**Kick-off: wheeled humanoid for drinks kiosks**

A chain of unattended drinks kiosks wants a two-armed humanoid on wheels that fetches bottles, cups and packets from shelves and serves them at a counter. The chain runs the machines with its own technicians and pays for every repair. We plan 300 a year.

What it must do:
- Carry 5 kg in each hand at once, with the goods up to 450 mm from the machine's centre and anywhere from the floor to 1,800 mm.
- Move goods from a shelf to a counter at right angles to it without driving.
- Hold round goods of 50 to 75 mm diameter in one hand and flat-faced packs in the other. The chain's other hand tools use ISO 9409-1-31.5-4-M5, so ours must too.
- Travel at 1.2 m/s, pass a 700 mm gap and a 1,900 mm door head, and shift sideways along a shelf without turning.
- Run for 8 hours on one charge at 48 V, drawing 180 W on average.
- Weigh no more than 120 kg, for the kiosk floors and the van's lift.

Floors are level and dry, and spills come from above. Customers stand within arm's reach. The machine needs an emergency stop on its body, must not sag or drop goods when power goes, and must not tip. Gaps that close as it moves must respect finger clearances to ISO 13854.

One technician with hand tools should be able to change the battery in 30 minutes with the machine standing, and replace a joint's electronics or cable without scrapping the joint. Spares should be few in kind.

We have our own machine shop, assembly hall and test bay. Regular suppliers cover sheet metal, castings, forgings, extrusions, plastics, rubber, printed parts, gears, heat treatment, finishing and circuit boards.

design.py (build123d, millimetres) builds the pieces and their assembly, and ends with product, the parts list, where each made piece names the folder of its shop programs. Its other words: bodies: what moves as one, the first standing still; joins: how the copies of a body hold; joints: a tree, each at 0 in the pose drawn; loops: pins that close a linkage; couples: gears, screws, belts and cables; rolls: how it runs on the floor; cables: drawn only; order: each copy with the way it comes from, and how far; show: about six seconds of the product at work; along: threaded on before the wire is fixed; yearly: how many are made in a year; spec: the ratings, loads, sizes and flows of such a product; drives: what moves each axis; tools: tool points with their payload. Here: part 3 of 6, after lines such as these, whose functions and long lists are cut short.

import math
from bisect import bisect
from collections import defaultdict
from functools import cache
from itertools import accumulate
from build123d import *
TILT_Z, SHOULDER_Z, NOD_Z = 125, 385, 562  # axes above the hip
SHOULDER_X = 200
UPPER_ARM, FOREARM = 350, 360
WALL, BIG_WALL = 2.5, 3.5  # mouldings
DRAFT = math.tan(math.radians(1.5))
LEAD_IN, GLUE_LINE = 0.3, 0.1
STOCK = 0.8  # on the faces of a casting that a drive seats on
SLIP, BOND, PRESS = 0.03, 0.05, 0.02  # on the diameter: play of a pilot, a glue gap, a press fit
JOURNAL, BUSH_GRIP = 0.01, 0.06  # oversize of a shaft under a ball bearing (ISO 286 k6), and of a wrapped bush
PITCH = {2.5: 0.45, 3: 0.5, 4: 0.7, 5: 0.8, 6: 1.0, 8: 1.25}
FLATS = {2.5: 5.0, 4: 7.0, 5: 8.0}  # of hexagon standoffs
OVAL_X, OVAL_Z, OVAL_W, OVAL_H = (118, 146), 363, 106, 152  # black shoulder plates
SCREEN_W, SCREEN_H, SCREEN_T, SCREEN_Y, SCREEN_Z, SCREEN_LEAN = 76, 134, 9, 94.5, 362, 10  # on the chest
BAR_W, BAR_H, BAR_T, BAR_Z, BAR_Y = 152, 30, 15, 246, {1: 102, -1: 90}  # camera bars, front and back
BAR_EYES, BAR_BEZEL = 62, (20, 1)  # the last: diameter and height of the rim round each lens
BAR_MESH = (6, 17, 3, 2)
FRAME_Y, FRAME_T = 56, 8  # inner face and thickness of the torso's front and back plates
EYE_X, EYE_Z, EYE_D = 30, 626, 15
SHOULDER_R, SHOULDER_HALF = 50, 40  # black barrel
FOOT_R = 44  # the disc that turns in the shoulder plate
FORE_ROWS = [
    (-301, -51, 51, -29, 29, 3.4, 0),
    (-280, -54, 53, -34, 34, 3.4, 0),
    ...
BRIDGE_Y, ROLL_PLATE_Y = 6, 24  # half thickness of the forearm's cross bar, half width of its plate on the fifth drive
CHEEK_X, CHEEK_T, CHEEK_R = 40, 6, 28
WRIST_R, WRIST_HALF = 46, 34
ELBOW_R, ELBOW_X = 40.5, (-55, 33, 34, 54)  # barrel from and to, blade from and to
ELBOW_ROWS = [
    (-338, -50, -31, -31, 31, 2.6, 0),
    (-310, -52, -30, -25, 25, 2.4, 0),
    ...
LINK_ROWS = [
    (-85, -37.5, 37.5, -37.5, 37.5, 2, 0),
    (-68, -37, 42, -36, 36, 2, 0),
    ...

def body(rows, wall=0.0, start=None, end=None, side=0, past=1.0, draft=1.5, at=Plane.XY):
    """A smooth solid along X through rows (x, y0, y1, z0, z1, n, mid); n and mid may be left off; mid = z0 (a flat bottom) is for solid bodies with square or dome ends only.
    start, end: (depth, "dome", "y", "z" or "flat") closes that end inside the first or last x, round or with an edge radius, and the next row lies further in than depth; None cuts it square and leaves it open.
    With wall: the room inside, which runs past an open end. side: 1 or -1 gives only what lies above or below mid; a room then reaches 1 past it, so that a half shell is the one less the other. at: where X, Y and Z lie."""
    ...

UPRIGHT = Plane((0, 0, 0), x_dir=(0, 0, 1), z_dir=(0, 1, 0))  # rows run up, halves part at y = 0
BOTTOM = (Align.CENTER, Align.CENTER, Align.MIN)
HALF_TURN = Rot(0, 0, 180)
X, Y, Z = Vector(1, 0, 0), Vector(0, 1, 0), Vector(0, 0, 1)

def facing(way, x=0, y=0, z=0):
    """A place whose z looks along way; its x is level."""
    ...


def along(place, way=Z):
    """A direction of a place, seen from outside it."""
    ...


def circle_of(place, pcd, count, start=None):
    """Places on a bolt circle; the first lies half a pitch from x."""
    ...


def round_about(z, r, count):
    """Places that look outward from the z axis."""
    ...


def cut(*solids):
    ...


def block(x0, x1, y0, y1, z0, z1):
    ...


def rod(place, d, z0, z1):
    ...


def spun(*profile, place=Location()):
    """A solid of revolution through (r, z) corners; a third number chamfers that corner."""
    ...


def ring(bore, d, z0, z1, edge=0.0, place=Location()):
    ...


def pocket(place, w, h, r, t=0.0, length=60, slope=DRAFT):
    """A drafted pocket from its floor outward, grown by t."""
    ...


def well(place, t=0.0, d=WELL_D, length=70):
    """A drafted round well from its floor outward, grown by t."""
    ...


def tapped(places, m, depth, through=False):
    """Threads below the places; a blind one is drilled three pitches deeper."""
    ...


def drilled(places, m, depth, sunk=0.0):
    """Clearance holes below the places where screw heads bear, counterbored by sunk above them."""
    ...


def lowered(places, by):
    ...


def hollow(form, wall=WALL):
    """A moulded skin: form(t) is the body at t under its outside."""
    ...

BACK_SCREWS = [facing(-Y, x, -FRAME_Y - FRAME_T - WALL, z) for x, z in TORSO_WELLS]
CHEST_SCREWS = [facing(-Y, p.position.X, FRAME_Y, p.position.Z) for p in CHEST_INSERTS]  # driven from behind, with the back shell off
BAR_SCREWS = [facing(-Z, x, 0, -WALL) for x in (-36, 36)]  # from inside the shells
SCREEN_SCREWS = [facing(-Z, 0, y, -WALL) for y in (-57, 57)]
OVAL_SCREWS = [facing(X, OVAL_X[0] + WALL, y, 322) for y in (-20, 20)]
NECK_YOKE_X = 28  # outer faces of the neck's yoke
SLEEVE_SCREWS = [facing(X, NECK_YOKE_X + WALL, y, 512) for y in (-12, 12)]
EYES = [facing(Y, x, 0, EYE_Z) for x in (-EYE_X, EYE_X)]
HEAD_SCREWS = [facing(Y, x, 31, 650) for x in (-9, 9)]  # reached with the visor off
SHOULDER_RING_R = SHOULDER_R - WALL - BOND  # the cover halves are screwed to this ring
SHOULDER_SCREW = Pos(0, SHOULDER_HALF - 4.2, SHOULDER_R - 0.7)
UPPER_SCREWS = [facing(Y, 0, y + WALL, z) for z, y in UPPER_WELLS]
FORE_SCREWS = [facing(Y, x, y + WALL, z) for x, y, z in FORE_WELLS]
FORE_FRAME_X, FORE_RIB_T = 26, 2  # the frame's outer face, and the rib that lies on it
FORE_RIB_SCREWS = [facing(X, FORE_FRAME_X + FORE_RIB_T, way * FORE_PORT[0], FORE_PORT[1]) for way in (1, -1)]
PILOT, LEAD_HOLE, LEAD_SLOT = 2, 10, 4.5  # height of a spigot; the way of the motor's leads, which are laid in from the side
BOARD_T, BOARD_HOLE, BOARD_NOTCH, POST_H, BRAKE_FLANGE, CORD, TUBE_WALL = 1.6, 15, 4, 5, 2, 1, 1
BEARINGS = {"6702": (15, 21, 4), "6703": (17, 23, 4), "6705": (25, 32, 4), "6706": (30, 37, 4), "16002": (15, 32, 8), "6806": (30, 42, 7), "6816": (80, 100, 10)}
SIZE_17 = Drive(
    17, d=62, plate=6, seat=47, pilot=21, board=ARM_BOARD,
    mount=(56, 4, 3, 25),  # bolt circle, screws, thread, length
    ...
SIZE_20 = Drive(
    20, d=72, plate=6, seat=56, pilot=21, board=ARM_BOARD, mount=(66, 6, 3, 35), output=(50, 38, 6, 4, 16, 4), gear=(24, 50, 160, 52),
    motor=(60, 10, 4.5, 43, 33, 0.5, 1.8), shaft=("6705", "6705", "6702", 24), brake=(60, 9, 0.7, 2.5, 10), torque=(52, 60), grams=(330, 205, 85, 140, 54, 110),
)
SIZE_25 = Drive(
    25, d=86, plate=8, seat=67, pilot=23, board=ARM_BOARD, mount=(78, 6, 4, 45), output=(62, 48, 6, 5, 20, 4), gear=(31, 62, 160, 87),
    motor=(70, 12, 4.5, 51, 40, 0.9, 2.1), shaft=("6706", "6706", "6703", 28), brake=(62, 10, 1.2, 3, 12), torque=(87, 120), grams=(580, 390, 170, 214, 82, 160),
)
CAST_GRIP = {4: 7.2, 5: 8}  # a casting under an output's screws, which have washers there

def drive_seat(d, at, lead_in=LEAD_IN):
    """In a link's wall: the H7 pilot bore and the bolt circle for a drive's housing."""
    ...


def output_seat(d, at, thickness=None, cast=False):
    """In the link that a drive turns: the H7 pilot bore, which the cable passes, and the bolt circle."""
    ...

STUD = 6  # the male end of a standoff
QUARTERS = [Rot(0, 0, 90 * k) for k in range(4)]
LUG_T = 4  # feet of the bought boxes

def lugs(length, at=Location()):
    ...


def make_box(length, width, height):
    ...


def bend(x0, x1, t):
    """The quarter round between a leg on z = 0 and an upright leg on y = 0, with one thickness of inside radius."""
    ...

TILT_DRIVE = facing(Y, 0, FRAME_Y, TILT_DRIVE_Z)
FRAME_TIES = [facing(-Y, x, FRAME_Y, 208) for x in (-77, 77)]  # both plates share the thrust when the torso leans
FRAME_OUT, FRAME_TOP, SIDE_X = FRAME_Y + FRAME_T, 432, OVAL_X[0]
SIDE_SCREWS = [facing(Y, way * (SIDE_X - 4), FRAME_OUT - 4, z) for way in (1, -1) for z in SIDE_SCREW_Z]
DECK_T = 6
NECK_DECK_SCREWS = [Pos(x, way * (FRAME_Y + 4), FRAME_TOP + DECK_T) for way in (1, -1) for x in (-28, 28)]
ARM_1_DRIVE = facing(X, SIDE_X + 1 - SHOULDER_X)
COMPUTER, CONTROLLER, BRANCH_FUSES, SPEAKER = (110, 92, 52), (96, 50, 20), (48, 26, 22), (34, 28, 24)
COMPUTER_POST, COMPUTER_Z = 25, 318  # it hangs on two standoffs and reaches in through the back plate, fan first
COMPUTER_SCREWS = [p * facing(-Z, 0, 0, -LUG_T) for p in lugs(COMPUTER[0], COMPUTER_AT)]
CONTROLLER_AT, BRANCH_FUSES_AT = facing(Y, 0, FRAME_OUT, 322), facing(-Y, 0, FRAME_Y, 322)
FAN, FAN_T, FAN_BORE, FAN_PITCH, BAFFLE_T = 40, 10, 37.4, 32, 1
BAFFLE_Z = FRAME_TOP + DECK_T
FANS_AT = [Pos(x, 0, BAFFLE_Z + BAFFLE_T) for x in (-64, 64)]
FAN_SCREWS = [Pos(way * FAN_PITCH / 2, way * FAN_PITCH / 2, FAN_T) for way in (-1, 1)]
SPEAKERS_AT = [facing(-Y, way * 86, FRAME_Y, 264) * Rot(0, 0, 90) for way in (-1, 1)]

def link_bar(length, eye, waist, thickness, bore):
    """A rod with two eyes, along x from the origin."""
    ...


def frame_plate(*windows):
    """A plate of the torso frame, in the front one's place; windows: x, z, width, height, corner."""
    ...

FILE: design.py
def make_front_frame_plate():
    with BuildPart() as plate:
        frame_plate((68, 372, 62, 64, 14), (0, 366, 50, 54, 12), (45, 296, 54, 26, 12))
        output_seat(SIZE_25, TILT_DRIVE, FRAME_T)
        drilled(CHEST_SCREWS, 3, FRAME_T)
        tapped(FRAME_TIES, 5, FRAME_T, through=True)
        feet = lugs(CONTROLLER[0], CONTROLLER_AT) + lugs(BRANCH_FUSES[0], BRANCH_FUSES_AT) + [p for at in SPEAKERS_AT for p in lugs(SPEAKER[0], at)]
        tapped(lowered(feet, LUG_T), 4, FRAME_T, through=True)
    return plate.part


def make_back_frame_plate():
    with BuildPart() as plate:
        frame_plate((0, COMPUTER_Z, COMPUTER[0] + 2, COMPUTER[1] + 18, 8.5), (0, 385, 50, 62, 12), (85, 362, 30, 60, 12), (0, 236, 120, 30, 12))
        cut(*[rod(p, 8, -FRAME_T, 0) for p in CHEST_SCREWS[:2]])  # the chest's lower screws and their driver pass here
        drilled(FRAME_TIES, 5, FRAME_T)
        tapped([HALF_TURN * p for p in lowered(BACK_SCREWS, WALL)], 3, FRAME_T, through=True)
        tapped([HALF_TURN * p for p in lowered(COMPUTER_SCREWS, LUG_T + COMPUTER_POST)], 4, FRAME_T, through=True)
    return plate.part


def make_shoulder_mount():
    with BuildPart() as plate:
        with BuildSketch(Plane.YZ.offset(SIDE_X)):
            half = [(30, 312), (FRAME_Y, 335), (FRAME_Y, 416), (26, 433)]
            Polygon(*half, *[(-y, z) for y, z in half[::-1]], align=None)
        extrude(amount=-SIZE_25.plate)
        drive_seat(SIZE_25, Pos(SHOULDER_X, 0, SHOULDER_Z) * ARM_1_DRIVE)
        tapped(lowered([p if p.position.X > 0 else HALF_TURN * p for p in SIDE_SCREWS], 4), 4, 9.5)
        tapped(lowered(OVAL_SCREWS, WALL), 3, SIZE_25.plate, through=True)
    return plate.part


def make_computer():
    length, width, height = COMPUTER
    with BuildPart() as computer:
        add(make_box(*COMPUTER))
        with Locations((0, 0, height)):
            Cylinder(24, 16, mode=Mode.SUBTRACT)  # its fan
            with Locations(*[(way * x, 0) for way in (-1, 1) for x in (29, 35, 41)]):
                Box(3, width, 44, mode=Mode.SUBTRACT)
    return computer.part


def make_air_baffle():
    """It closes the torso over the shoulder drives: its fans draw air in at the waist and drive it out at the back's slots and the neck."""
    quarter = [(40, 81), (74, 74), (100, 61), (116, 45)]
    half = quarter + [(x, -y) for x, y in quarter[::-1]]
    with BuildPart() as baffle:
        with BuildSketch(Plane((0, -1.5, BAFFLE_Z))) as outline:
            Polygon(*half[::-1], *[(-x, y) for x, y in half], align=None)
            fillet(outline.vertices(), 20)
        extrude(amount=BAFFLE_T)
        cut(rod(NECK_YAW, NECK_D + 2, 0, BAFFLE_T), rod(NECK_YAW * Pos(0, 76), 16, 0, BAFFLE_T), *[rod(p, FAN_BORE, -BAFFLE_T, 0) for p in FANS_AT])
        drilled(lowered(NECK_DECK_SCREWS, -BAFFLE_T), 4, BAFFLE_T)
        drilled([at * p for at in FANS_AT for p in lowered(FAN_SCREWS, FAN_T)], 3, BAFFLE_T)
    return baffle.part


def make_fan():
    with BuildPart() as fan:
        with BuildSketch():
            RectangleRounded(FAN, FAN, 3)
            Circle(FAN_BORE / 2, mode=Mode.SUBTRACT)
            Circle(10)
            with PolarLocations(14, 7):
                Rectangle(10, 1.5)
            with GridLocations(FAN_PITCH, FAN_PITCH, 2, 2):
                Circle(1.75, mode=Mode.SUBTRACT)
        extrude(amount=FAN_T)
    return fan.part


SCREEN_THREADS, BAR_THREADS = (lowered(SCREEN_SCREWS, WALL), 3, 5), (lowered(BAR_SCREWS, WALL), 3, 5)


def make_screen():
    with BuildPart() as screen:
        with BuildSketch():
            RectangleRounded(SCREEN_W, SCREEN_H, 5)
        extrude(amount=SCREEN_T)
        tapped(*SCREEN_THREADS, through=True)
    return screen.part


def make_camera_bar():
    with BuildPart() as bar:
        with BuildSketch():
            SlotOverall(BAR_W, BAR_H)
        extrude(amount=BAR_T)
        fillet(bar.faces().sort_by(Axis.Z)[-1].edges(), 3)
        with Locations((-BAR_EYES, 0, BAR_T), (BAR_EYES, 0, BAR_T)):
            Cylinder(BAR_BEZEL[0] / 2, BAR_BEZEL[1], align=BOTTOM)
            Hole(8, 6)
        with Locations((0, 0, BAR_T)), GridLocations(BAR_MESH[0], *BAR_MESH[:3]):
            Hole(BAR_MESH[3] / 2, 1.5)
        tapped(*BAR_THREADS, through=True)
    return bar.part


def make_camera_lens():
    with BuildPart() as lens:
        add(spun((0, 0), (8, 0), (8, 7.5, 1.5), (0, 7.5)))
    return lens.part


def make_stop_button():
    with BuildPart() as button:
        add(spun((0, -40), (10.5, -40), (10.5, -16), (11, -16), (11, 0), (15, 0), (15, 5), (11, 5), (11, 9), (18, 9), (18, 18, 3), (0, 19)))
    return button.part


# ---- Inside neck and head

NECK_D, NECK_L = 46, 40  # the two bought actuators, from their back to the output face
NECK_HOLE = 12  # the way of the head's cables, lined by a bush
NOD_BRAKE = (28, 12)  # diameter and length of the brake behind the nodding actuator, which reaches through the yoke
NECK_BACK = (circle_of(facing(-Z), 36, 4), 3, 7)
NECK_FACE = (circle_of(Pos(0, 0, NECK_L), 22, 4), 3, 6)
NECK_YAW = Pos(0, 0, FRAME_TOP + DECK_T)
NECK_NOD = facing(X, 6 - NECK_YOKE_X, 0, NOD_Z)
HEAD_SHEET = 3
HEAD_BRACKET = Plane((6 - NECK_YOKE_X + NECK_L + HEAD_SHEET, HEAD_SCREWS[0].position.Y, NOD_Z), x_dir=Z, z_dir=-Y).location
STEREO_SCREWS = [facing(Y, x, HEAD_SCREWS[0].position.Y + 7, EYE_Z) for x in (-9, 9)]


def make_neck_deck():
    with BuildPart() as deck:
        with BuildSketch(Plane.XY.offset(FRAME_TOP)):
            RectangleRounded(72, 2 * FRAME_OUT + 6, 6)
            Circle(NECK_HOLE / 2, mode=Mode.SUBTRACT)
            with Locations((0, -38), (0, 38)):
                RectangleRounded(44, 28, 10, mode=Mode.SUBTRACT)
        extrude(amount=DECK_T)
        drilled(NECK_DECK_SCREWS, 4, DECK_T)
        drilled([NECK_YAW * p for p in lowered(NECK_BACK[0], -DECK_T)], 3, DECK_T)
    return deck.part


def make_neck_actuator():
    with BuildPart() as case:
        add(spun((5, 0), (NECK_D / 2, 0, 1), (NECK_D / 2, NECK_L - 2, 1), (15.1, NECK_L - 2), (15.1, NECK_L - 12), (5, NECK_L - 12)))
        tapped(*NECK_BACK, through=True)
    return case.part


def make_nod_actuator():
    with BuildPart() as case:
        add(make_neck_actuator())
        add(ring(10, NOD_BRAKE[0], -NOD_BRAKE[1], 1, 0.5))
    return case.part


def make_neck_actuator_output():
    with BuildPart() as flange:
        add(ring(10, 30, NECK_L - 11.9, NECK_L, 0.5))
        tapped(*NECK_FACE, through=True)
    return flange.part


def make_neck_yoke():
    foot = NECK_YAW.position.Z + NECK_L
    with BuildPart() as yoke:
        add([block(-NECK_YOKE_X, NECK_YOKE_X, -20, 20, foot, foot + 6), block(NECK_YOKE_X - 6, NECK_YOKE_X, -20, 20, foot, 520)])
        with BuildSketch(Plane(NECK_NOD)) as upright:
            with Locations((0, 20)):
                Rectangle(40, NOD_Z + 20 - foot, align=(Align.CENTER, Align.MAX))
            fillet(upright.vertices().group_by(Axis.Y)[-1], 8)
            Circle(NOD_BRAKE[0] / 2 + 0.3, mode=Mode.SUBTRACT)
        extrude(amount=-6)
        fillet([e for e in yoke.edges().filter_by(Axis.Y) if abs(e.center().Z - foot - 6) < 0.01], 5.5)
        cut(rod(NECK_YAW, NECK_HOLE, NECK_L, NECK_L + 6))
        drilled([NECK_YAW * p for p in lowered(NECK_FACE[0], -6)], 3, 6)
        drilled([NECK_NOD * p for p in lowered(NECK_BACK[0], -6)], 3, 6)
        tapped([q * p for q in QUARTERS[::2] for p in lowered(SLEEVE_SCREWS, WALL)], 3, 6, through=True)
    return yoke.part


def make_head_bracket():
    """Bent sheet: the flat leg carries camera and shell, the upright one goes back to the nodding actuator."""
    t, inward = HEAD_SHEET, HEAD_BRACKET.inverse()
    with BuildPart() as bracket:
        add([block(48, 96, 2 * t, 40, 0, t), bend(48, 96, t)])
        with BuildSketch(Plane.XZ) as ear:
            Polygon((48, 2 * t), (96, 2 * t), (96, 22), (18, 49), (-18, 49), (-18, 13), (48, 13), align=None)
            fillet(ear.vertices().group_by(Axis.X)[0], 14)
        extrude(amount=-t)
        cut(rod(inward * NECK_NOD, 10, NECK_L, NECK_L + t))
        drilled([inward * NECK_NOD * p for p in lowered(NECK_FACE[0], -t)] + [inward * p for p in HEAD_SCREWS], 3, t)
        tapped([inward * p for p in lowered(STEREO_SCREWS, 7)], 3, t, through=True)
    return bracket.part


def make_stereo_camera():
    back = HEAD_SCREWS[0].position.Y
    with BuildPart() as camera:
        add(pocket(facing(Y, 0, back, EYE_Z), 84, 26, 8, length=24, slope=0))
        add([rod(p, EYE_D - 0.6, back + 20, 79) for p in EYES])
        drilled(STEREO_SCREWS, 3, 7, 20)
    return camera.part


# ---- Shoulder and upper arm

ARM_2_DRIVE = facing(Y, 0, SHOULDER_HALF + 1)
ARM_3_DRIVE = facing(-Z, 0, 0, -181)
ARM_4_DRIVE = facing(X, ELBOW_X[2])
SHELF_Z, TUBE_R, TUBE_BORE = (-62, -53), (39, 44), 73
TUBE_SCREWS = circle_of(Pos(0, 0, SHELF_Z[1] - 4), 79.5, 6, 0)
TUBE_WINDOW = Rot(0, 0, 125) * facing(X, TUBE_R[0], 0, -92)
HUB_D, HUB_T, SPIGOT_R = 60, 14, 36
SADDLE_W, SADDLE_L = 45, 23
ELBOW_SCREWS = round_about(ARM_3_DRIVE.position.Z - 8, SPIGOT_R, 6)


def make_shoulder_bracket():
    """The second drive sits in a cup, which a saddle joins to the foot over all the width that the cover leaves."""
    face, foot = OVAL_X[1] - SHOULDER_X + 0.5, ARM_1_DRIVE.position.X
    with BuildPart() as bracket:
        add([rod(facing(X), SIZE_25.out_d, foot, face), rod(facing(X), 2 * FOOT_R, face - 9, face)])
        with BuildSketch(Plane.XZ.offset(-SHOULDER_HALF)) as outline:
            Circle(SHOULDER_RING_R)
            Rectangle(-face, SADDLE_W, align=(Align.MAX, Align.CENTER))
            fillet(outline.vertices().group_by(Axis.X)[1], 4.5)
        extrude(amount=SADDLE_L)
        cut(rod(ARM_2_DRIVE, SIZE_25.d + 0.6, -80, SIZE_25.front))
        output_seat(SIZE_25, ARM_1_DRIVE, face - foot)
        cut(*[rod(p, 10, 0, 130) for p in SIZE_25.output_holes(ARM_1_DRIVE)])  # for the screws and their driver
        drive_seat(SIZE_25, ARM_2_DRIVE)
        tapped([Rot(0, turn, 0) * SHOULDER_SCREW for turn in (0, 180)], 3, 9)
    return bracket.part


def make_upper_arm_bracket():
    ear = SHOULDER_HALF + 1
    with BuildPart() as bracket:
        with BuildSketch(Plane.XY.offset(SHELF_Z[0])):
            Circle(TUBE_R[1] + 0.5)
            Rectangle(64, ear + SIZE_25.hub_t, align=(Align.CENTER, Align.MIN))
        extrude(amount=SHELF_Z[1] - SHELF_Z[0])
        add(rod(Location(), TUBE_BORE - 0.15, SHELF_Z[0] - PILOT, SHELF_Z[0]))
        with BuildSketch(Plane(ARM_2_DRIVE)):
            Circle(32)
            Rectangle(64, -SHELF_Z[0], align=(Align.CENTER, Align.MAX))
        extrude(amount=SIZE_25.hub_t)
        cut(rod(Location(), 50, SHELF_Z[0] - PILOT, SHELF_Z[1]))
        output_seat(SIZE_25, ARM_2_DRIVE)
        drilled(TUBE_SCREWS, 4, 5, 4)
    return bracket.part


def make_upper_arm_tube():
    d, top, end, bore = SIZE_20, SHELF_Z[0], ARM_3_DRIVE.position.Z + 1, TUBE_BORE / 2
    with BuildPart() as tube:
        add(spun((bore, top, 0.5), (TUBE_R[1], top, 0.5), (TUBE_R[1], top - 17), (TUBE_R[0], top - 21), (TUBE_R[0], end, 0.5), (d.seat / 2, end), (d.seat / 2, end + d.plate), (bore, end + d.plate)))
        drive_seat(d, ARM_3_DRIVE)
        tapped(lowered(TUBE_SCREWS, 5), 4, 8.5)
        tapped([q * p for q in QUARTERS[::2] for p in lowered(UPPER_SCREWS, WALL)], 3, 11.5, through=True)
        cut(rod(TUBE_WINDOW, 16, -6, 6))
    return tube.part


def make_elbow_hub():
    with BuildPart() as hub:
        add(ring(SIZE_20.pilot_d, HUB_D - SLIP, 0, HUB_T, 0.5, ARM_3_DRIVE))
        output_seat(SIZE_20, ARM_3_DRIVE, HUB_T)
        tapped(lowered(ELBOW_SCREWS, SPIGOT_R - HUB_D / 2), 4, 7.5)
    return hub.part


# ---- Elbow

ELBOW = Pos(0, 0, -UPPER_ARM)
CAP_D, CAP_SEAT, CAP_RISE, CAP_GROOVE = 76, 3.5, 3, (-2.6, -1.2)
CAP_LEAD_IN = (0.4, 30)  # depth and angle of the taper that leads the O-ring into its recess
CAP_HOLES, CAP_HOLE_D = circle_of(Pos(0, 0, CAP_RISE), 64, 2), 2.5
INNER_CAP, OUTER_CAP = facing(-X, ELBOW_X[0]), facing(X, ELBOW_X[3])
ARM_5_DRIVE = facing(-Z, 0, 0, -136)
SLEEVE_R, SLEEVE_BORE, RING_D = 35, 63, 65
RING_SCREWS = round_about(ARM_5_DRIVE.position.Z + 4, SLEEVE_R, 8)
UPPER_WAY = facing((9, 0, 28), -22, 0, -245)  # cable ways through the two necks
LOWER_WAY, LOWER_WAY_D, LOWER_WAY_ENDS = facing((-2, 0, -5), 41, 0, -45), 12, (-30, 21)  # it keeps a closed wall toward the other link's turning barrel
ELBOW_SEAT_D = 72.4  # faced for the reducer
WAY_D = 13  # as wide as the cable tubes, so that the plugs pass


def cap_recess(at):
    r, (deep, angle) = CAP_D / 2, CAP_LEAD_IN
    return spun((0, -CAP_SEAT), (r, -CAP_SEAT), (r, -deep / math.tan(math.radians(angle))), (r + deep, 0), (0, 0), place=at)


def elbow_cores():
    top = ARM_3_DRIVE.position.Z - HUB_T
    rims = [Wire([Edge.make_ellipse(a, b, Plane((x, 0, z)))]) for x, a, b, z in ((0, 27.5, 27, top + 20), (0, 27, 26.5, top - 14), (-19, 7, 6.5, -252))]
    return rod(ELBOW * ARM_4_DRIVE, TUBE_BORE, -120, SIZE_20.front - STOCK), Solid.make_loft(rims, ruled=True)


@cache
def elbow_form():
    barrel = spun((0, ELBOW_X[0]), (ELBOW_R, ELBOW_X[0], 1), (ELBOW_R, ELBOW_X[1], 1), (0, ELBOW_X[1]), place=ELBOW * facing(X) * Rot(0, 0, -90))
    return body(ELBOW_ROWS, draft=0, at=UPRIGHT).fuse(barrel, rod(Location(), 2 * SPIGOT_R, ELBOW_ROWS[-1][0] - 1, ARM_3_DRIVE.position.Z - 1))


def make_elbow_link():
    with BuildPart() as link:
        add(elbow_form())
        cut(*elbow_cores(), rod(ARM_3_DRIVE, HUB_D, 0, HUB_T), cap_recess(ELBOW * INNER_CAP))
        cut(rod(UPPER_WAY, WAY_D, -80, 30), rod(ELBOW * ARM_4_DRIVE, ELBOW_SEAT_D, SIZE_20.front - 2, SIZE_20.front))
        drive_seat(SIZE_20, ELBOW * ARM_4_DRIVE)
        drilled(ELBOW_SCREWS, 4, 8)
    return link.part


def fore_link_core():
    """With a bay, so that the cables turn from their way toward the board under a blunt edge."""
    bay = rod(Pos(9, 0, 0), 44, -70, -54)
    return spun((0, -170), (SLEEVE_BORE / 2, -170), (SLEEVE_BORE / 2, -61), (20, -50), (0, -50)).fuse(bay)


def elbow_room():
    return rod(facing(X) * Rot(0, 0, 90), 2 * ELBOW_R + 3, -80, ELBOW_X[2])


@cache
def fore_link_form():
    blade = spun((0, ELBOW_X[2]), (ELBOW_R, ELBOW_X[2]), (ELBOW_R, ELBOW_X[3], 1), (0, ELBOW_X[3]), place=facing(X) * Rot(0, 0, 90))
    neck = body(LINK_ROWS, draft=0, at=UPRIGHT)
    return neck.fuse(blade, rod(Location(), 2 * SLEEVE_R, ARM_5_DRIVE.position.Z + 1, LINK_ROWS[0][0] + 1))


def make_forearm_link():
    r, (start, end) = LOWER_WAY_D / 2, LOWER_WAY_ENDS
    with BuildPart() as link:
        add(fore_link_form())
        cut(elbow_room(), fore_link_core(), rod(ARM_5_DRIVE, RING_D, SIZE_17.front, 0))
        cut(rod(ARM_4_DRIVE, CAP_D - 6, CAST_GRIP[SIZE_20.out_m], 30), cap_recess(OUTER_CAP))
        cut(spun((0, start), (r, start), (r, end), (0, end + 0.6 * r), place=LOWER_WAY))
        output_seat(SIZE_20, ARM_4_DRIVE, CAST_GRIP[SIZE_20.out_m], cast=True)
        drilled(RING_SCREWS, 3, 5)
    return link.part


def make_elbow_cap():
    """An O-ring holds it in its recess; two hooks in its holes pull it out."""
    r, root, (low, high) = CAP_D / 2 - 0.15, CAP_D / 2 - 0.8 * CORD, CAP_GROOVE
    with BuildPart() as cap:
        add(spun((0, 1.4), (r - 3.5, 1.4), (r - 3.5, -CAP_SEAT), (r, -CAP_SEAT, LEAD_IN), (r, 0), (r - 3, CAP_RISE), (0, CAP_RISE)))
        cut(ring(2 * root, CAP_D, low, high), *[rod(p, CAP_HOLE_D, -CAP_RISE, 0) for p in CAP_HOLES])
    return cap.part


def make_forearm_ring():
    d = SIZE_17
    with BuildPart() as mount:
        add(ring(d.seat, RING_D - SLIP, d.front, -1, LEAD_IN, ARM_5_DRIVE))
        drive_seat(d, ARM_5_DRIVE)
        tapped(lowered(RING_SCREWS, SLEEVE_R - RING_D / 2), 3, 6.5)
    return mount.part


# ---- Forearm and wrist

CRANK_Z, CRANK_R, CRANK_PIN = -192, 21, 8  # the sixth drive works the wrist through a parallelogram
ARM_6_DRIVE = facing(X, FORE_FRAME_X + 1)
ARM_7_DRIVE = facing(-Y, 0, -37)
BRIDGE_Z = (-270, -240)
ROLL_PLATE_T, HUB_R = 12, 21.5  # the frame on the fifth drive; crank and bracket on the sixth and seventh
ROLL_SCREWS = lowered(SIZE_17.output_holes(ARM_5_DRIVE), SIZE_17.grip - ROLL_PLATE_T)
FORE_CLIP = facing(Y, -26, BRIDGE_Y, -255)
CHEEK_KEY, CHEEK_GRIP, CHEEK_HUB = 1.5, 3, (38, 9)  # a tenon of the bridge fills a pocket of each cheek, and takes the rod's thrust; the boss round the bearing
CHEEK_SCREWS = [facing(X, CHEEK_X + CHEEK_KEY + CHEEK_GRIP, 0, z) for z in (-263, -247)]
WRIST_BEARING, WRIST_COLLAR, WRIST_BUSH = BEARINGS["16002"], 18.5, 12
WRIST_BACK, ROD_T = 30, 5
PIN_SLEEVE, PIN_COLLAR = (10, 5.2), 0.3  # the hardened ring on which each bush runs, and the collar under it
WRIST_ROOMS, WRIST_ROOM_W, WRIST_ROOM_R = ((10, 85), (20, 78)), 52, 20  # undercuts of the barrel's bore, each to its y and with its height
WRIST_CAP, LINK_COVER = (67, 69, 14, 17, 11), (50, 105, 15, 24, 12)  # width, height, corner, depth, edge

WRIST_CAP_SCREWS = [facing(Y, way * 26, WRIST_BACK + 2, way * 26) for way in (-1, 1)]
LINK_COVER_AT = facing(-Y, 0, -38, -27)
WRIST_WAY = facing(Y, -26, -6, 42)  # an open channel, into which the cables are laid
FLANGE_Z, FLANGE_T, FLANGE_R, SENSOR_L, TOOL_PILOT = -66, 8, 35, 35, 20
CAMERA = facing(-Z, 0, 62, FLANGE_Z)
CAMERA_THREADS = ([facing(-Z, x) for x in (-10, 10)], 3, 6)


def iso_holes(at):
    """ISO 9409-1-31.5-4-M5."""
    return circle_of(at, 31.5, 4)


def cheek_tenon(play=0.0):
    return pocket(facing(-X, CHEEK_X + CHEEK_KEY, 0, sum(BRIDGE_Z) / 2), 2 * BRIDGE_Y + play, BRIDGE_Z[1] - BRIDGE_Z[0] + play, 4.5 + play / 2, length=CHEEK_KEY + 1, slope=0)


def make_forearm_frame():
    """A tray round the sixth drive, between the fifth drive's flange and the bridge."""
    d, top, face = SIZE_17, ARM_5_DRIVE.position.Z, FORE_FRAME_X
    half = d.d / 2 + 0.5
    outside = [(BRIDGE_Y, BRIDGE_Z[0]), (BRIDGE_Y, BRIDGE_Z[1]), (22, BRIDGE_Z[1]), (half + 3, CRANK_Z - 16), (half + 3, CRANK_Z + 16), (ROLL_PLATE_Y, top - ROLL_PLATE_T - 1), (ROLL_PLATE_Y, top)]
    inside = [(20, BRIDGE_Z[1] + 7), (half, CRANK_Z - 15), (half, CRANK_Z + 15), (20, top - ROLL_PLATE_T)]
    with BuildPart() as frame:
        with BuildSketch(Plane.YZ.offset(face)) as outline:
            Polygon(*outside, *[(-y, z) for y, z in outside[::-1]], align=None)
            fillet(outline.vertices().group_by(Axis.Y)[1], 6.5)
        extrude(amount=-20)
        with BuildSketch(Plane.YZ.offset(face - d.plate)) as room:
            Polygon(*inside, *[(-y, z) for y, z in inside[::-1]], align=None)
            fillet(room.vertices(), 8.5)
        extrude(amount=-20, mode=Mode.SUBTRACT)
        add([block(-HUB_R, face, -ROLL_PLATE_Y, ROLL_PLATE_Y, top - ROLL_PLATE_T, top), block(-CHEEK_X + 1, CHEEK_X - 1, -BRIDGE_Y, BRIDGE_Y, *BRIDGE_Z)])
        add([cheek_tenon().moved(q) for q in QUARTERS[::2]])
        cut(spun((0, 0), (d.pilot_d / 2 + LEAD_IN, 0), (d.pilot_d / 2, LEAD_IN), (d.pilot_d / 2, ROLL_PLATE_T), (0, ROLL_PLATE_T), place=ARM_5_DRIVE))
        drilled(ROLL_SCREWS, d.out_m, ROLL_PLATE_T)
        cut(*[rod(p, 7, 70, 110) for p in ROLL_SCREWS if p.position.X > 0])  # the driver comes up through these
        drive_seat(d, Pos(0, 0, CRANK_Z) * ARM_6_DRIVE)
        tapped([q * p for q in QUARTERS[::2] for p in lowered(CHEEK_SCREWS, CHEEK_GRIP)], 4, 8.5)
        tapped([*lowered(FORE_SCREWS, WALL), FORE_CLIP], 3, 2 * BRIDGE_Y, through=True)
        tapped(lowered(FORE_RIB_SCREWS, FORE_RIB_T), 3, 8)
    return frame.part


def crank_pin(at):
    r = (CRANK_PIN + PRESS) / 2
    return spun((0, -1), (WRIST_BUSH / 2, -1), (WRIST_BUSH / 2, PIN_COLLAR), (r, PIN_COLLAR), (r, PIN_COLLAR + PIN_SLEEVE[1]), (0, PIN_COLLAR + PIN_SLEEVE[1]), place=at)


def make_wrist_crank():
    d, pin = SIZE_17, Pos(CRANK_R, 0, SIZE_17.hub_t)
    with BuildPart() as crank:
        with BuildSketch() as side:
            Circle(HUB_R)
            with Locations((CRANK_R, 0)):
                Circle(7)
            fillet([v for v in side.vertices() if abs(math.hypot(v.X, v.Y) - HUB_R) < 0.01 and v.X > 0], 3.5)
        extrude(amount=d.hub_t)
        add(crank_pin(pin))
        output_seat(d, Location())
        tapped([pin * Pos(0, 0, PIN_COLLAR + PIN_SLEEVE[1])], 3, 7)
    return crank.part


def make_wrist_rod():
    return link_bar(FOREARM + CRANK_Z, 17, 9, ROD_T, WRIST_BUSH)


def cheek_outline(grow, top):
    with BuildSketch(Plane.YZ.offset(CHEEK_X), mode=Mode.PRIVATE) as side:
        with Locations((0, -FOREARM)):
            Circle(CHEEK_R + grow)
            Rectangle(30 + 2 * grow, FOREARM + top, align=(Align.CENTER, Align.MIN))
        fillet([v for v in side.vertices() if abs(abs(v.X) - 15 - grow) < 0.01 and v.Y < top - 1], 14 - grow)
    return side.sketch.face()


def make_wrist_cheek():
    at = facing(X, CHEEK_X, 0, -FOREARM)
    with BuildPart() as cheek:
        extrude(cheek_outline(0, BRIDGE_Z[1] + 5), amount=CHEEK_T, dir=X)
        add(rod(at, CHEEK_HUB[0], 0, CHEEK_HUB[1]))
        cut(rod(at, WRIST_BEARING[1] - PRESS, 0, WRIST_BEARING[2]), rod(at, WRIST_BEARING[1] - 3, 0, CHEEK_HUB[1]), cheek_tenon(SLIP))
        drilled(CHEEK_SCREWS, 4, CHEEK_GRIP, CHEEK_T)
    return cheek.part


CHEEK_WALL = 2


@cache
def cheek_form(t):
    face, top = CHEEK_T + BOND + CHEEK_WALL - t, FORE_ROWS[0][0] + 11.5 + t
    rims = [cheek_outline(CHEEK_WALL + grow - t, top).outer_wire().moved(Pos(x, 0, 0)) for grow, x in ((0.6, -t), (0.3, face))]
    boss = spun((0, face - 1), (24 - t / 2, face - 1), (21 - t / 2, face + 3.2), (0, face + 3.7), place=facing(X, CHEEK_X, 0, -FOREARM))
    return Solid.make_loft(rims, ruled=True).fuse(boss)


def make_cheek_cover():
    with BuildPart() as cover:
        hollow(cheek_form, CHEEK_WALL)
    return cover.part


def wrist_barrel():
    d, end = SIZE_17, CHEEK_X + WRIST_BEARING[2]
    with BuildPart(mode=Mode.PRIVATE) as housing:
        add(rod(facing(X), 2 * WRIST_R, -WRIST_HALF, WRIST_HALF))
        add(block(-50, 50, ARM_7_DRIVE.position.Y + 1, WRIST_BACK, -50, 50), mode=Mode.INTERSECT)
        add([rod(facing(X), WRIST_COLLAR, -CHEEK_X, CHEEK_X), rod(facing(X), WRIST_BEARING[0] - JOURNAL, -end, end)])  # g6: the bearings slide on
        for way in (-1, 1):  # a pin on each side, for the left arm or the right
            add(crank_pin(facing(X * way, way * WRIST_HALF, CRANK_R)))
        cut(rod(ARM_7_DRIVE, d.d + 1, -80, d.front), pocket(WRIST_WAY, 10, 44, 4.9, slope=0))
        drive_seat(d, ARM_7_DRIVE)
        tapped(lowered(WRIST_CAP_SCREWS, CHEEK_WALL), 3, 5)
    return housing.part


def make_wrist_housing():
    with BuildPart() as housing:
        add(wrist_barrel())
        cut(*[pocket(facing(Y, 0, -y), WRIST_ROOM_W, height, WRIST_ROOM_R, length=2 * y, slope=0) for y, height in WRIST_ROOMS])
    return housing.part


def tray(at, w, h, r, depth, edge, t):
    """A drafted lid with a rounded edge, at t under its outside."""
    lid = pocket(at * Pos(0, 0, -t), w - 2 * t, h - 2 * t, r - t, length=depth, slope=-DRAFT)
    return lid.fillet(edge - t, lid.faces().sort_by(Axis(at.position, along(at)))[-1].edges())


@cache
def wrist_cap_form(t):
    return tray(facing(Y, 0, WRIST_BACK), *WRIST_CAP, t).cut(*[well(p, t, 6.2) for p in WRIST_CAP_SCREWS])


def make_wrist_cap():
    with BuildPart() as cap:
        hollow(wrist_cap_form, CHEEK_WALL)
        drilled(WRIST_CAP_SCREWS, 3, 3)
    return cap.part


LINK_COVER_SCREW = facing(-Y, 10, ARM_7_DRIVE.position.Y - SIZE_17.hub_t - CHEEK_WALL, -32)


@cache
def link_cover_form(t):
    return tray(LINK_COVER_AT, *LINK_COVER, t).cut(well(LINK_COVER_SCREW, t, 6.5))


def make_wrist_link_cover():
    with BuildPart() as cover:
        hollow(link_cover_form, CHEEK_WALL)
        drilled([LINK_COVER_SCREW], 3, 3)
    return cover.part


def make_tool_bracket():
    d, outer = SIZE_17, -ARM_7_DRIVE.position.Y + SIZE_17.hub_t
    with BuildPart() as bracket:
        with BuildSketch(Plane.XY.offset(FLANGE_Z)) as shelf:
            Circle(FLANGE_R)
            RectangleRounded(30, 2 * (CAMERA.position.Y + 7), 5)
            with Locations((0, -FLANGE_R)):
                Rectangle(40, 40, align=(Align.CENTER, Align.MAX), mode=Mode.SUBTRACT)
            Rectangle(2 * HUB_R, outer, align=(Align.CENTER, Align.MAX))
            fillet([v for v in shelf.vertices() if abs(math.hypot(v.X, v.Y) - FLANGE_R) < 0.01 and abs(v.Y) > 1], 11)
        extrude(amount=FLANGE_T)
        with BuildSketch(Plane(ARM_7_DRIVE)):
            Circle(HUB_R)
            Rectangle(2 * HUB_R, -FLANGE_Z, align=(Align.CENTER, Align.MAX))
        extrude(amount=d.hub_t)
        output_seat(d, ARM_7_DRIVE)
        cut(rod(Location(), TOOL_PILOT, FLANGE_Z, FLANGE_Z + FLANGE_T))
        drilled(iso_holes(Pos(0, 0, FLANGE_Z + 3)), 5, 3, 5)
        camera_screws = [CAMERA * p for p in lowered(CAMERA_THREADS[0], -5)]
        cut(*[rod(p, 6.5, 0, FLANGE_T) for p in camera_screws])
        drilled(camera_screws, 3, 5)
        tapped(lowered([LINK_COVER_SCREW], CHEEK_WALL), 3, d.hub_t, through=True)
    return bracket.part


SENSOR_THREADS = (iso_holes(facing(-Z)) + iso_holes(Pos(0, 0, SENSOR_L)), 5, 9)


def make_force_sensor():
    """Both faces are ISO 9409-1-31.5-4-M5: a spigot toward the wrist, a recess of 20 H7 toward the tool."""
    with BuildPart() as sensor:
        add(spun((0, -3), (10 - SLIP / 2, -3, 0.5), (10 - SLIP / 2, 0), (FLANGE_R, 0, 0.5), (FLANGE_R, 17), (FLANGE_R - 2, 19), (FLANGE_R - 2, SENSOR_L, 0.5), (10, SENSOR_L, LEAD_IN), (10, SENSOR_L - 4), (0, SENSOR_L - 4)))
        tapped(*SENSOR_THREADS, through=True)
    return sensor.part


def make_wrist_camera():
    with BuildPart() as camera:
        add(pocket(Location(), 42, 42, 7, length=23, slope=0))
        cut(pocket(Pos(0, 0, 22), 38, 38, 5, slope=0))
        tapped(*CAMERA_THREADS, through=True)
    return camera.part


def make_wrist_camera_window():
    with BuildPart() as window:
        add(pocket(Pos(0, 0, 22), 38, 38, 5, length=1, slope=0))
    return window.part


# ---- Tools: z runs from the coupling's face toward the work

COUPLING_D, COUPLING_T, TOOL_D, TOOL_FLANGE, TOOL_WALL, TOOL_FLOOR = 76, 9, 58, 5, 2, 6
TOOL_SCREWS = circle_of(Pos(0, 0, TOOL_FLANGE - 3), 67, 4)
TOOL_ENTRY, TOOL_ENTRY_D = facing(Y, 0, TOOL_D / 2 - 3.5, 14), 7  # the tool's lead comes in through a bush
PALM_Z, ROOT_H, ROOT_HALF, PALM_T = 70, 16, 13, 4
GEAR_MODULE, GEAR_TEETH, GEAR_T, GEAR_HUB, BACKLASH, HEX, PRESSURE = 1, 20, 10, 10, 0.06, 6, math.radians(20)
KNUCKLE = Vector(13.5, 0, 114)
GEAR_R, TOOTH_PITCH = GEAR_MODULE * GEAR_TEETH / 2, math.pi * GEAR_MODULE
RACK_HALF, RACK_ENDS, RACK_GAPS = KNUCKLE.X - GEAR_R, (-26, 5), range(-5, 2)  # to each pitch line; its ends, and its gaps in pitches, from the shut knuckles
CYLINDER_D, CYLINDER_NOSE, PUSH_ROD_D, CYLINDER_Z = 42, 22, 8, (6, PALM_Z - TOOL_FLOOR, 82)  # the last: its back, its face and the end of its nose
FOLLOWER = Vector(15.5, 0, -12)  # from a crank's pivot to its follower's
FINGER_LINK, LINK_T, LINK_Y, FINGER_HALF = 52, 3, 9.5, 9.3
PIN_D, PIVOT_HOLE, KNUCKLE_D = 4, 4.05, 3.95
FINGER_CRANK = (FINGER_LINK, 12, 8, LINK_T, PIN_D - PRESS)
SHAFT_SHOULDER, SHAFT_END = ROOT_HALF - 0.2, ROOT_HALF + PALM_T
GRIP_ANGLE, GRIP_RANGE = 28, (0, 56)
PAD_T, PAD_Z = 2, (14, 48)
ROOT_SCREWS = [Pos(x, 0, PALM_Z + ROOT_H) for x in (-16.5, 16.5)]
PALM_SCREWS = [facing(Y, x, ROOT_HALF + PALM_T, PALM_Z + z) for x in (-20, 20) for z in (4, 12)]
CYLINDER_THREADS = (lowered(ROOT_SCREWS, ROOT_H + TOOL_FLOOR), 4, 9)
STROKE, RACK_LIFT = (GEAR_R * math.radians(angle) for angle in (GRIP_RANGE[1], GRIP_ANGLE))
RACK_FOOT, RACK_STUD = KNUCKLE.Z + RACK_LIFT + RACK_ENDS[0], (-4, 6)  # the thread on the push rod, from the rack's foot
STEM_Z, STEM_D, STEM_SEAT, STEM_BORE, STEM_THREAD = (66, 156), 20, 16, 11.8, 12
PUMP_D, PUMP_SEAT = 30, 58
PUMP_SCREWS = [facing(-Z, x, 0, PUMP_SEAT - 3) for x in (-18.5, 18.5)]


def make_tool_coupling():
    """Mates ISO 9409-1-31.5-4-M5."""
    with BuildPart() as coupling:
        add(spun((6, 0), (COUPLING_D / 2, 0, 0.5), (COUPLING_D / 2, -COUPLING_T, 1), (10 - SLIP / 2, -COUPLING_T), (10 - SLIP / 2, -COUPLING_T - 3, 0.5), (6, -COUPLING_T - 3)))
        drilled(iso_holes(Pos(0, 0, -5)), 5, 4, 5)
        tapped(lowered(TOOL_SCREWS, TOOL_FLANGE - 3), 3, COUPLING_T, through=True)
    return coupling.part


def make_gripper_body():
    r, bore, nose, floor = TOOL_D / 2, TOOL_D / 2 - TOOL_WALL, CYLINDER_NOSE / 2, PALM_Z - TOOL_FLOOR
    with BuildPart() as cup:
        add(spun((bore, 0, 0.5), (COUPLING_D / 2, 0), (COUPLING_D / 2, TOOL_FLANGE, 1), (r, TOOL_FLANGE), (r, PALM_Z, 4), (nose, PALM_Z), (nose, floor), (bore, floor)))
        drilled(TOOL_SCREWS, 3, 2, 3)
        drilled(lowered(ROOT_SCREWS, ROOT_H), 4, TOOL_FLOOR)
        cut(rod(TOOL_ENTRY, TOOL_ENTRY_D, -2, 5))
    return cup.part


def make_palm_root():
    with BuildPart() as root:
        add(block(-25, 25, -ROOT_HALF, ROOT_HALF, PALM_Z, PALM_Z + ROOT_H))
        cut(rod(Location(), CYLINDER_NOSE, PALM_Z, PALM_Z + ROOT_H))
        drilled(ROOT_SCREWS, 4, ROOT_H)
        tapped([q * p for q in QUARTERS[::2] for p in lowered(PALM_SCREWS, PALM_T)], 3, 7)
    return root.part


def make_palm_plate():
    half = [(25, PALM_Z), (25, 84), (35, 95), (35, 108), (20, 124)]
    with BuildPart() as plate:
        with BuildSketch(Plane.XZ.offset(-ROOT_HALF)) as face:
            Polygon(*half, *[(-x, z) for x, z in half[::-1]], align=None)
            fillet(face.vertices().sort_by(Axis.Y)[2:], 6)
            with Locations(*[(way * p.X, p.Z) for way in (-1, 1) for p in (KNUCKLE, KNUCKLE + FOLLOWER)]):
                Circle(PIVOT_HOLE / 2, mode=Mode.SUBTRACT)
        extrude(amount=-PALM_T)
        drilled(PALM_SCREWS, 3, PALM_T)
    return plate.part


def make_gripper_cylinder():
    """Driver, flat motor, planetary gear, thrust bearing and a Tr8 x 1.5 screw in line; its nut runs in the nose."""
    (back, face, end), r, nose, bore = CYLINDER_Z, CYLINDER_D / 2, (CYLINDER_NOSE - SLIP) / 2, PUSH_ROD_D / 2 + SLIP
    with BuildPart() as case:
        add(spun((0, back), (r, back, 1), (r, face, 0.5), (nose, face), (nose, end, 0.5), (bore, end), (bore, face), (0, face)))
        cut(hexagon(PUSH_ROD_D + 4.1, face, PALM_Z + STROKE))
        tapped(*CYLINDER_THREADS, through=True)
    return case.part


def make_gripper_cylinder_rod():
    r, (start, end), nut = PUSH_ROD_D / 2, (RACK_FOOT + z for z in RACK_STUD), CYLINDER_Z[1] + RACK_LIFT
    with BuildPart() as bar:
        add(spun((0, nut), (r, nut), (r, start), (2, start), (2, end, 0.4), (0, end)))
        add(hexagon(PUSH_ROD_D + 4, nut, PALM_Z + RACK_LIFT))
    return bar.part


def make_gripper_rack():
    """Toothed on both sides, so that the two gears hold it in the middle."""
    tip, root = RACK_HALF + GEAR_MODULE, RACK_HALF - 1.25 * GEAR_MODULE
    gap = [(x, way * (TOOTH_PITCH / 4 + BACKLASH / 2 + (x - RACK_HALF) * math.tan(PRESSURE))) for x, way in ((root, -1), (tip, -1), (tip, 1), (root, 1))]
    with BuildPart() as rack:
        add(block(-tip, tip, -GEAR_T / 2, GEAR_T / 2, *RACK_ENDS))
        with BuildSketch(Plane.XZ):
            with Locations(*[(0, k * TOOTH_PITCH) for k in RACK_GAPS]):
                Polygon(*gap, align=None)
            mirror(about=Plane.YZ)
        extrude(amount=GEAR_T, both=True, mode=Mode.SUBTRACT)
        tapped([facing(-Z, 0, 0, RACK_ENDS[0])], 4, RACK_STUD[1] + 1)
    return rack.part


def hexagon(across, z0, z1):
    with BuildSketch(Plane.XY.offset(z0), mode=Mode.PRIVATE) as section_:
        RegularPolygon(across / 2, 6, major_radius=False)
    return Solid.extrude(section_.sketch.face(), Z * (z1 - z0))


def make_knuckle_shaft():
    with BuildPart() as shaft:
        add(hexagon(HEX, -SHAFT_SHOULDER, SHAFT_SHOULDER))
        add(spun((0, -SHAFT_END), (KNUCKLE_D / 2, -SHAFT_END, LEAD_IN), (KNUCKLE_D / 2, SHAFT_END, LEAD_IN), (0, SHAFT_END)))
    return shaft.part


def make_finger_gear():
    base, root, tip = GEAR_R * math.cos(PRESSURE), GEAR_R - 1.25 * GEAR_MODULE, GEAR_R + GEAR_MODULE

    def flank(r, way, k):
        roll = math.acos(min(base / r, 1))
        half = (TOOTH_PITCH / 2 - BACKLASH) / (2 * GEAR_R) + math.tan(PRESSURE) - PRESSURE - math.tan(roll) + roll
        angle = 2 * math.pi * k / GEAR_TEETH + way * half
        return r * math.cos(angle), r * math.sin(angle)

    with BuildPart() as gear:
        with BuildSketch():
            with BuildLine():
                for k in range(GEAR_TEETH):
                    for way in (-1, 1):
                        ThreePointArc(*[flank(r, way, k) for r in (base, GEAR_R, tip)])
                    Line(flank(tip, -1, k), flank(tip, 1, k))
                    Polyline(flank(base, 1, k), flank(root, 1, k), flank(root, -1, k + 1), flank(base, -1, k + 1))
            make_face()
        extrude(amount=GEAR_T / 2, both=True)
        Cylinder(GEAR_HUB / 2, 2 * FINGER_HALF)
        cut(hexagon(HEX + SLIP, -FINGER_HALF, FINGER_HALF))
    return gear.part


def make_finger_link():
    return link_bar(FINGER_LINK, 9, 6, LINK_T, PIN_D - PRESS)


def make_finger_crank():
    with BuildPart() as crank:
        add(link_bar(*FINGER_CRANK))
        cut(hexagon(HEX + SLIP, 0, LINK_T))
    return crank.part


def make_finger():
    face = PAD_T - KNUCKLE.X
    with BuildPart() as finger:
        with BuildSketch(Plane.XZ) as side:
            Polygon((face, PAD_Z[1] + 2), (face, 4), (13, -20), (24, -13), (4, 18), (face + 5, PAD_Z[1] + 2), align=None)
            fillet(side.vertices().sort_by(Axis.Y)[:4], 5)
            with Locations((0, 0), (FOLLOWER.X, FOLLOWER.Z)):
                Circle(PIVOT_HOLE / 2, mode=Mode.SUBTRACT)
        extrude(amount=FINGER_HALF, both=True)
    return finger.part


def make_finger_pad():
    with BuildPart() as pad:
        with BuildSketch():
            RectangleRounded(2 * FINGER_HALF - 1, PAD_Z[1] - PAD_Z[0], 3)
        extrude(amount=PAD_T)
    return pad.part


def make_suction_body():
    r = TOOL_D / 2
    with BuildPart() as cup:
        add(spun(
            (r - TOOL_WALL, 0, 0.5), (COUPLING_D / 2, 0), (COUPLING_D / 2, TOOL_FLANGE, 1), (r, TOOL_FLANGE), (r, 62), (22, 78), (14, 80),
            (STEM_SEAT / 2, 80, 0.5), (STEM_SEAT / 2, STEM_Z[0]), (4, STEM_Z[0]), (4, PUMP_SEAT, 0.5), (r - TOOL_WALL, PUMP_SEAT),
        ))
        drilled(TOOL_SCREWS, 3, 2, 3)
        tapped(lowered(PUMP_SCREWS, 3), 3, 6.5)
        cut(rod(TOOL_ENTRY, TOOL_ENTRY_D, -2, 5), rod(facing(X, 0, 0, 20), 3.5, -r, r))  # the pump's lead and its exhaust
    return cup.part


def make_suction_stem():
    """Its end is tapped G1/4 for the cup."""
    seat, (start, end) = (STEM_SEAT - BOND) / 2, STEM_Z
    with BuildPart() as stem:
        add(spun((STEM_BORE / 2, start), (seat, start, 0.5), (seat, 80), (STEM_D / 2, 80), (STEM_D / 2, end, 1), (STEM_BORE / 2, end)))
        cut(rod(Location(), CUP_DT, end - STEM_THREAD, end))
    return stem.part


def make_vacuum_pump():
    with BuildPart() as pump:
        add(spun((0, 8), (PUMP_D / 2, 8, 1), (PUMP_D / 2, PUMP_SEAT), (3.95, PUMP_SEAT), (3.95, 60.3), (3.2, 60.3), (3.2, 61.7), (3.95, 61.7), (3.95, 65, 0.5), (1.5, 65), (1.5, 50), (0, 50)))
        with BuildSketch(Plane.XY.offset(PUMP_SEAT)):
            SlotOverall(46, 12)
            Circle(5, mode=Mode.SUBTRACT)
        extrude(amount=-3)
        drilled(PUMP_SCREWS, 3, 3)
    return pump.part


CUP_D = 80  # lip diameter, free
CUP_H = 22  # height of the rubber
CUP_NECK = 9  # height of the neck
CUP_WALL = 4  # wall thickness at the neck
CUP_POST = 12  # diameter of the spigot that holds the cup
CUP_PLATE = (50, 2, 18)  # the plate on the spigot that the rubber is vulcanised round: diameter, thickness, depth
CUP_CAVITY = 6.5  # depth of the hollow
CUP_PADS = 8  # stop pads in the hollow, on which the load lies
CUP_DT = 13.16  # thread diameter, major
CUP_PITCH = 1.337  # thread pitch
CUP_LT = 9.5  # thread length
CUP_HEX = 17  # width across flats
CUP_HEX_H = 6  # height of the hexagon
CUP_BORE = 6  # suction bore


def cup_plate():
    d, thickness, depth = CUP_PLATE
    return rod(Location(), d, -depth - thickness, -depth)


def make_cup_fitting():
    up, down = (Align.CENTER, Align.CENTER, Align.MIN), (Align.CENTER, Align.CENTER, Align.MAX)
    with BuildPart() as fitting:
        with BuildSketch():
            RegularPolygon(CUP_HEX / 2, 6, major_radius=False)
        extrude(amount=-CUP_HEX_H)
        Cylinder(CUP_DT / 2, CUP_LT, align=up)
        chamfer(fitting.faces().sort_by(Axis.Z)[-1].edges(), CUP_PITCH * 0.6)
        Cylinder(CUP_POST / 2, CUP_PLATE[2], align=down)  # the spigot in the cup's neck
        add(cup_plate())
        Cylinder(CUP_BORE / 2, 100, mode=Mode.SUBTRACT)
    return fitting.part


def make_suction_cup():
    top, low, bore = -CUP_HEX_H, -CUP_HEX_H - CUP_H, CUP_POST / 2
    roof = low + CUP_CAVITY
    with BuildPart() as cup:
        add(spun(
            (bore, top), (bore + CUP_WALL, top), (bore + CUP_WALL, top - 0.8 * CUP_NECK), (0.36 * CUP_D + 0.5, roof + 0.7 * CUP_WALL),
            (CUP_D / 2, low + CUP_WALL / 4), (CUP_D / 2, low), (0.33 * CUP_D, roof), (bore, roof),
        ))
        with Locations((0, 0, roof - 0.2 * CUP_CAVITY)), PolarLocations(CUP_D / 4, CUP_PADS):
            Box(0.14 * CUP_D, 0.04 * CUP_D, 0.6 * CUP_CAVITY)
        cut(cup_plate())
    return cup.part


# ---- Putting it together

PLACES, BODIES, AT = defaultdict(list), defaultdict(list), {}
JOINS, JOINTS, COUPLES, LOOPS, DRIVES, ORDER, TOOLS, WHEELS = [], [], [], [], [], [], [], []
FASTENERS, CASE, OUTPUT = {}, {}, {}


class Link:
    """A frame that moves with a body."""

    def __init__(self, name, frame):
        self.name, self.frame = name, frame

    def __mul__(self, place):
        return Link(self.name, self.frame * place)

    def point(self, *xyz):
        return [round(v, 4) for v in (self.frame * Pos(*(xyz or (0, 0, 0)))).position]

    def way(self, vector=Z):
        return [round(v, 7) for v in along(self.frame, Vector(vector).normalized())]


def hinge(name, near, moves, axis, angle=0, limits=None):
    """Adds a joint, and gives the frame of the body that it moves, as posed."""
    JOINTS.append({"name": name, "type": "hinge", "on": near.name, "moves": moves, "at": near.point(), "axis": near.way(axis)})
    if limits:
        JOINTS[-1]["range"] = [end - angle for end in limits]
    AT[moves] = Link(moves, near.frame * Location((0, 0, 0), tuple(axis), angle))
    return AT[moves]


def copy_of(piece, at):
    PLACES[piece].append(at.frame)
    BODIES[at.name].append(f"{piece}-{len(PLACES[piece])}")
    return BODIES[at.name][-1]


def join(a, b, how):
    JOINS.append([a, b, how])
    return a


class Bench:
    """A group that is built aside, step by step. A way is given in the frame of what is fitted."""

    def __init__(self, name):
        self.name, self.steps = name, []

    def step(self, names, at, way, travel):
        self.steps.append({"put": names, "from": at.way(way), "travel": travel} if self.steps else {"put": names})
        return names

    def fit(self, piece, at, way=Z, travel=40):
        return self.step([copy_of(piece, at)], at, way, travel)[0]

    def unit(self, parts, way=Z, travel=40):
        return self.step([copy_of(piece, at) for piece, at in parts], parts[0][1], way, travel)

    def take(self, group, at, way=Z, travel=40):
        ORDER.append({"group": group.name, "steps": group.steps})
        self.step([f"@{group.name}"], at, way, travel)

    def screws(self, m, length, at, places, kind="Screw", travel=12):
        piece, by_way = f"{kind} M{m}x{length}", defaultdict(list)
        FASTENERS[piece] = {"bought": f"{'ISO4762' if kind == 'Screw' else 'ISO7380'} M{m}x{length}"}
        for p in places:
            by_way[tuple(round(v, 3) for v in (at * p).way())].append((piece, at * p))
        for parts in by_way.values():
            self.unit(parts, Z, length + travel)

    def standoffs(self, m, length, at, places):
        threads = [thread(m, (0, 0, 0), (0, 0, -STUD), True), thread(m, (0, 0, length), (0, 0, length - min(length - 1, 3 * m)))]
        FASTENERS[f"Standoff M{m}x{length:g}"] = bought(f"male-female hexagon standoff M{m} x {length:g} + {STUD}", "aluminium", "aluminium", round(0.0023 * FLATS[m] ** 2 * length, 1), threads)
        self.unit([(f"Standoff M{m}x{length:g}", at * p) for p in places], Z, 12)

    def bearing(self, name, outer, inner, way=Z, travel=30):
        return self.unit([(f"Bearing {name} outer ring", outer), (f"Bearing {name} inner ring", inner)], way, travel)


def thread(m, start, end, male=False, pitch=None):
    return {"male": male, "d": m, "pitch": pitch or PITCH[m], "from": [round(v, 3) for v in start], "to": [round(v, 3) for v in end]}


def threads_of(places, m, depth):
    return [thread(m, p.position, (p * Pos(0, 0, -depth)).position) for p in places]


def bought(what, material, finish, grams, threads=None):
    return {"bought": what, "material": material, "finish": finish, "grams": grams, **({"threads": threads} if threads else {})}
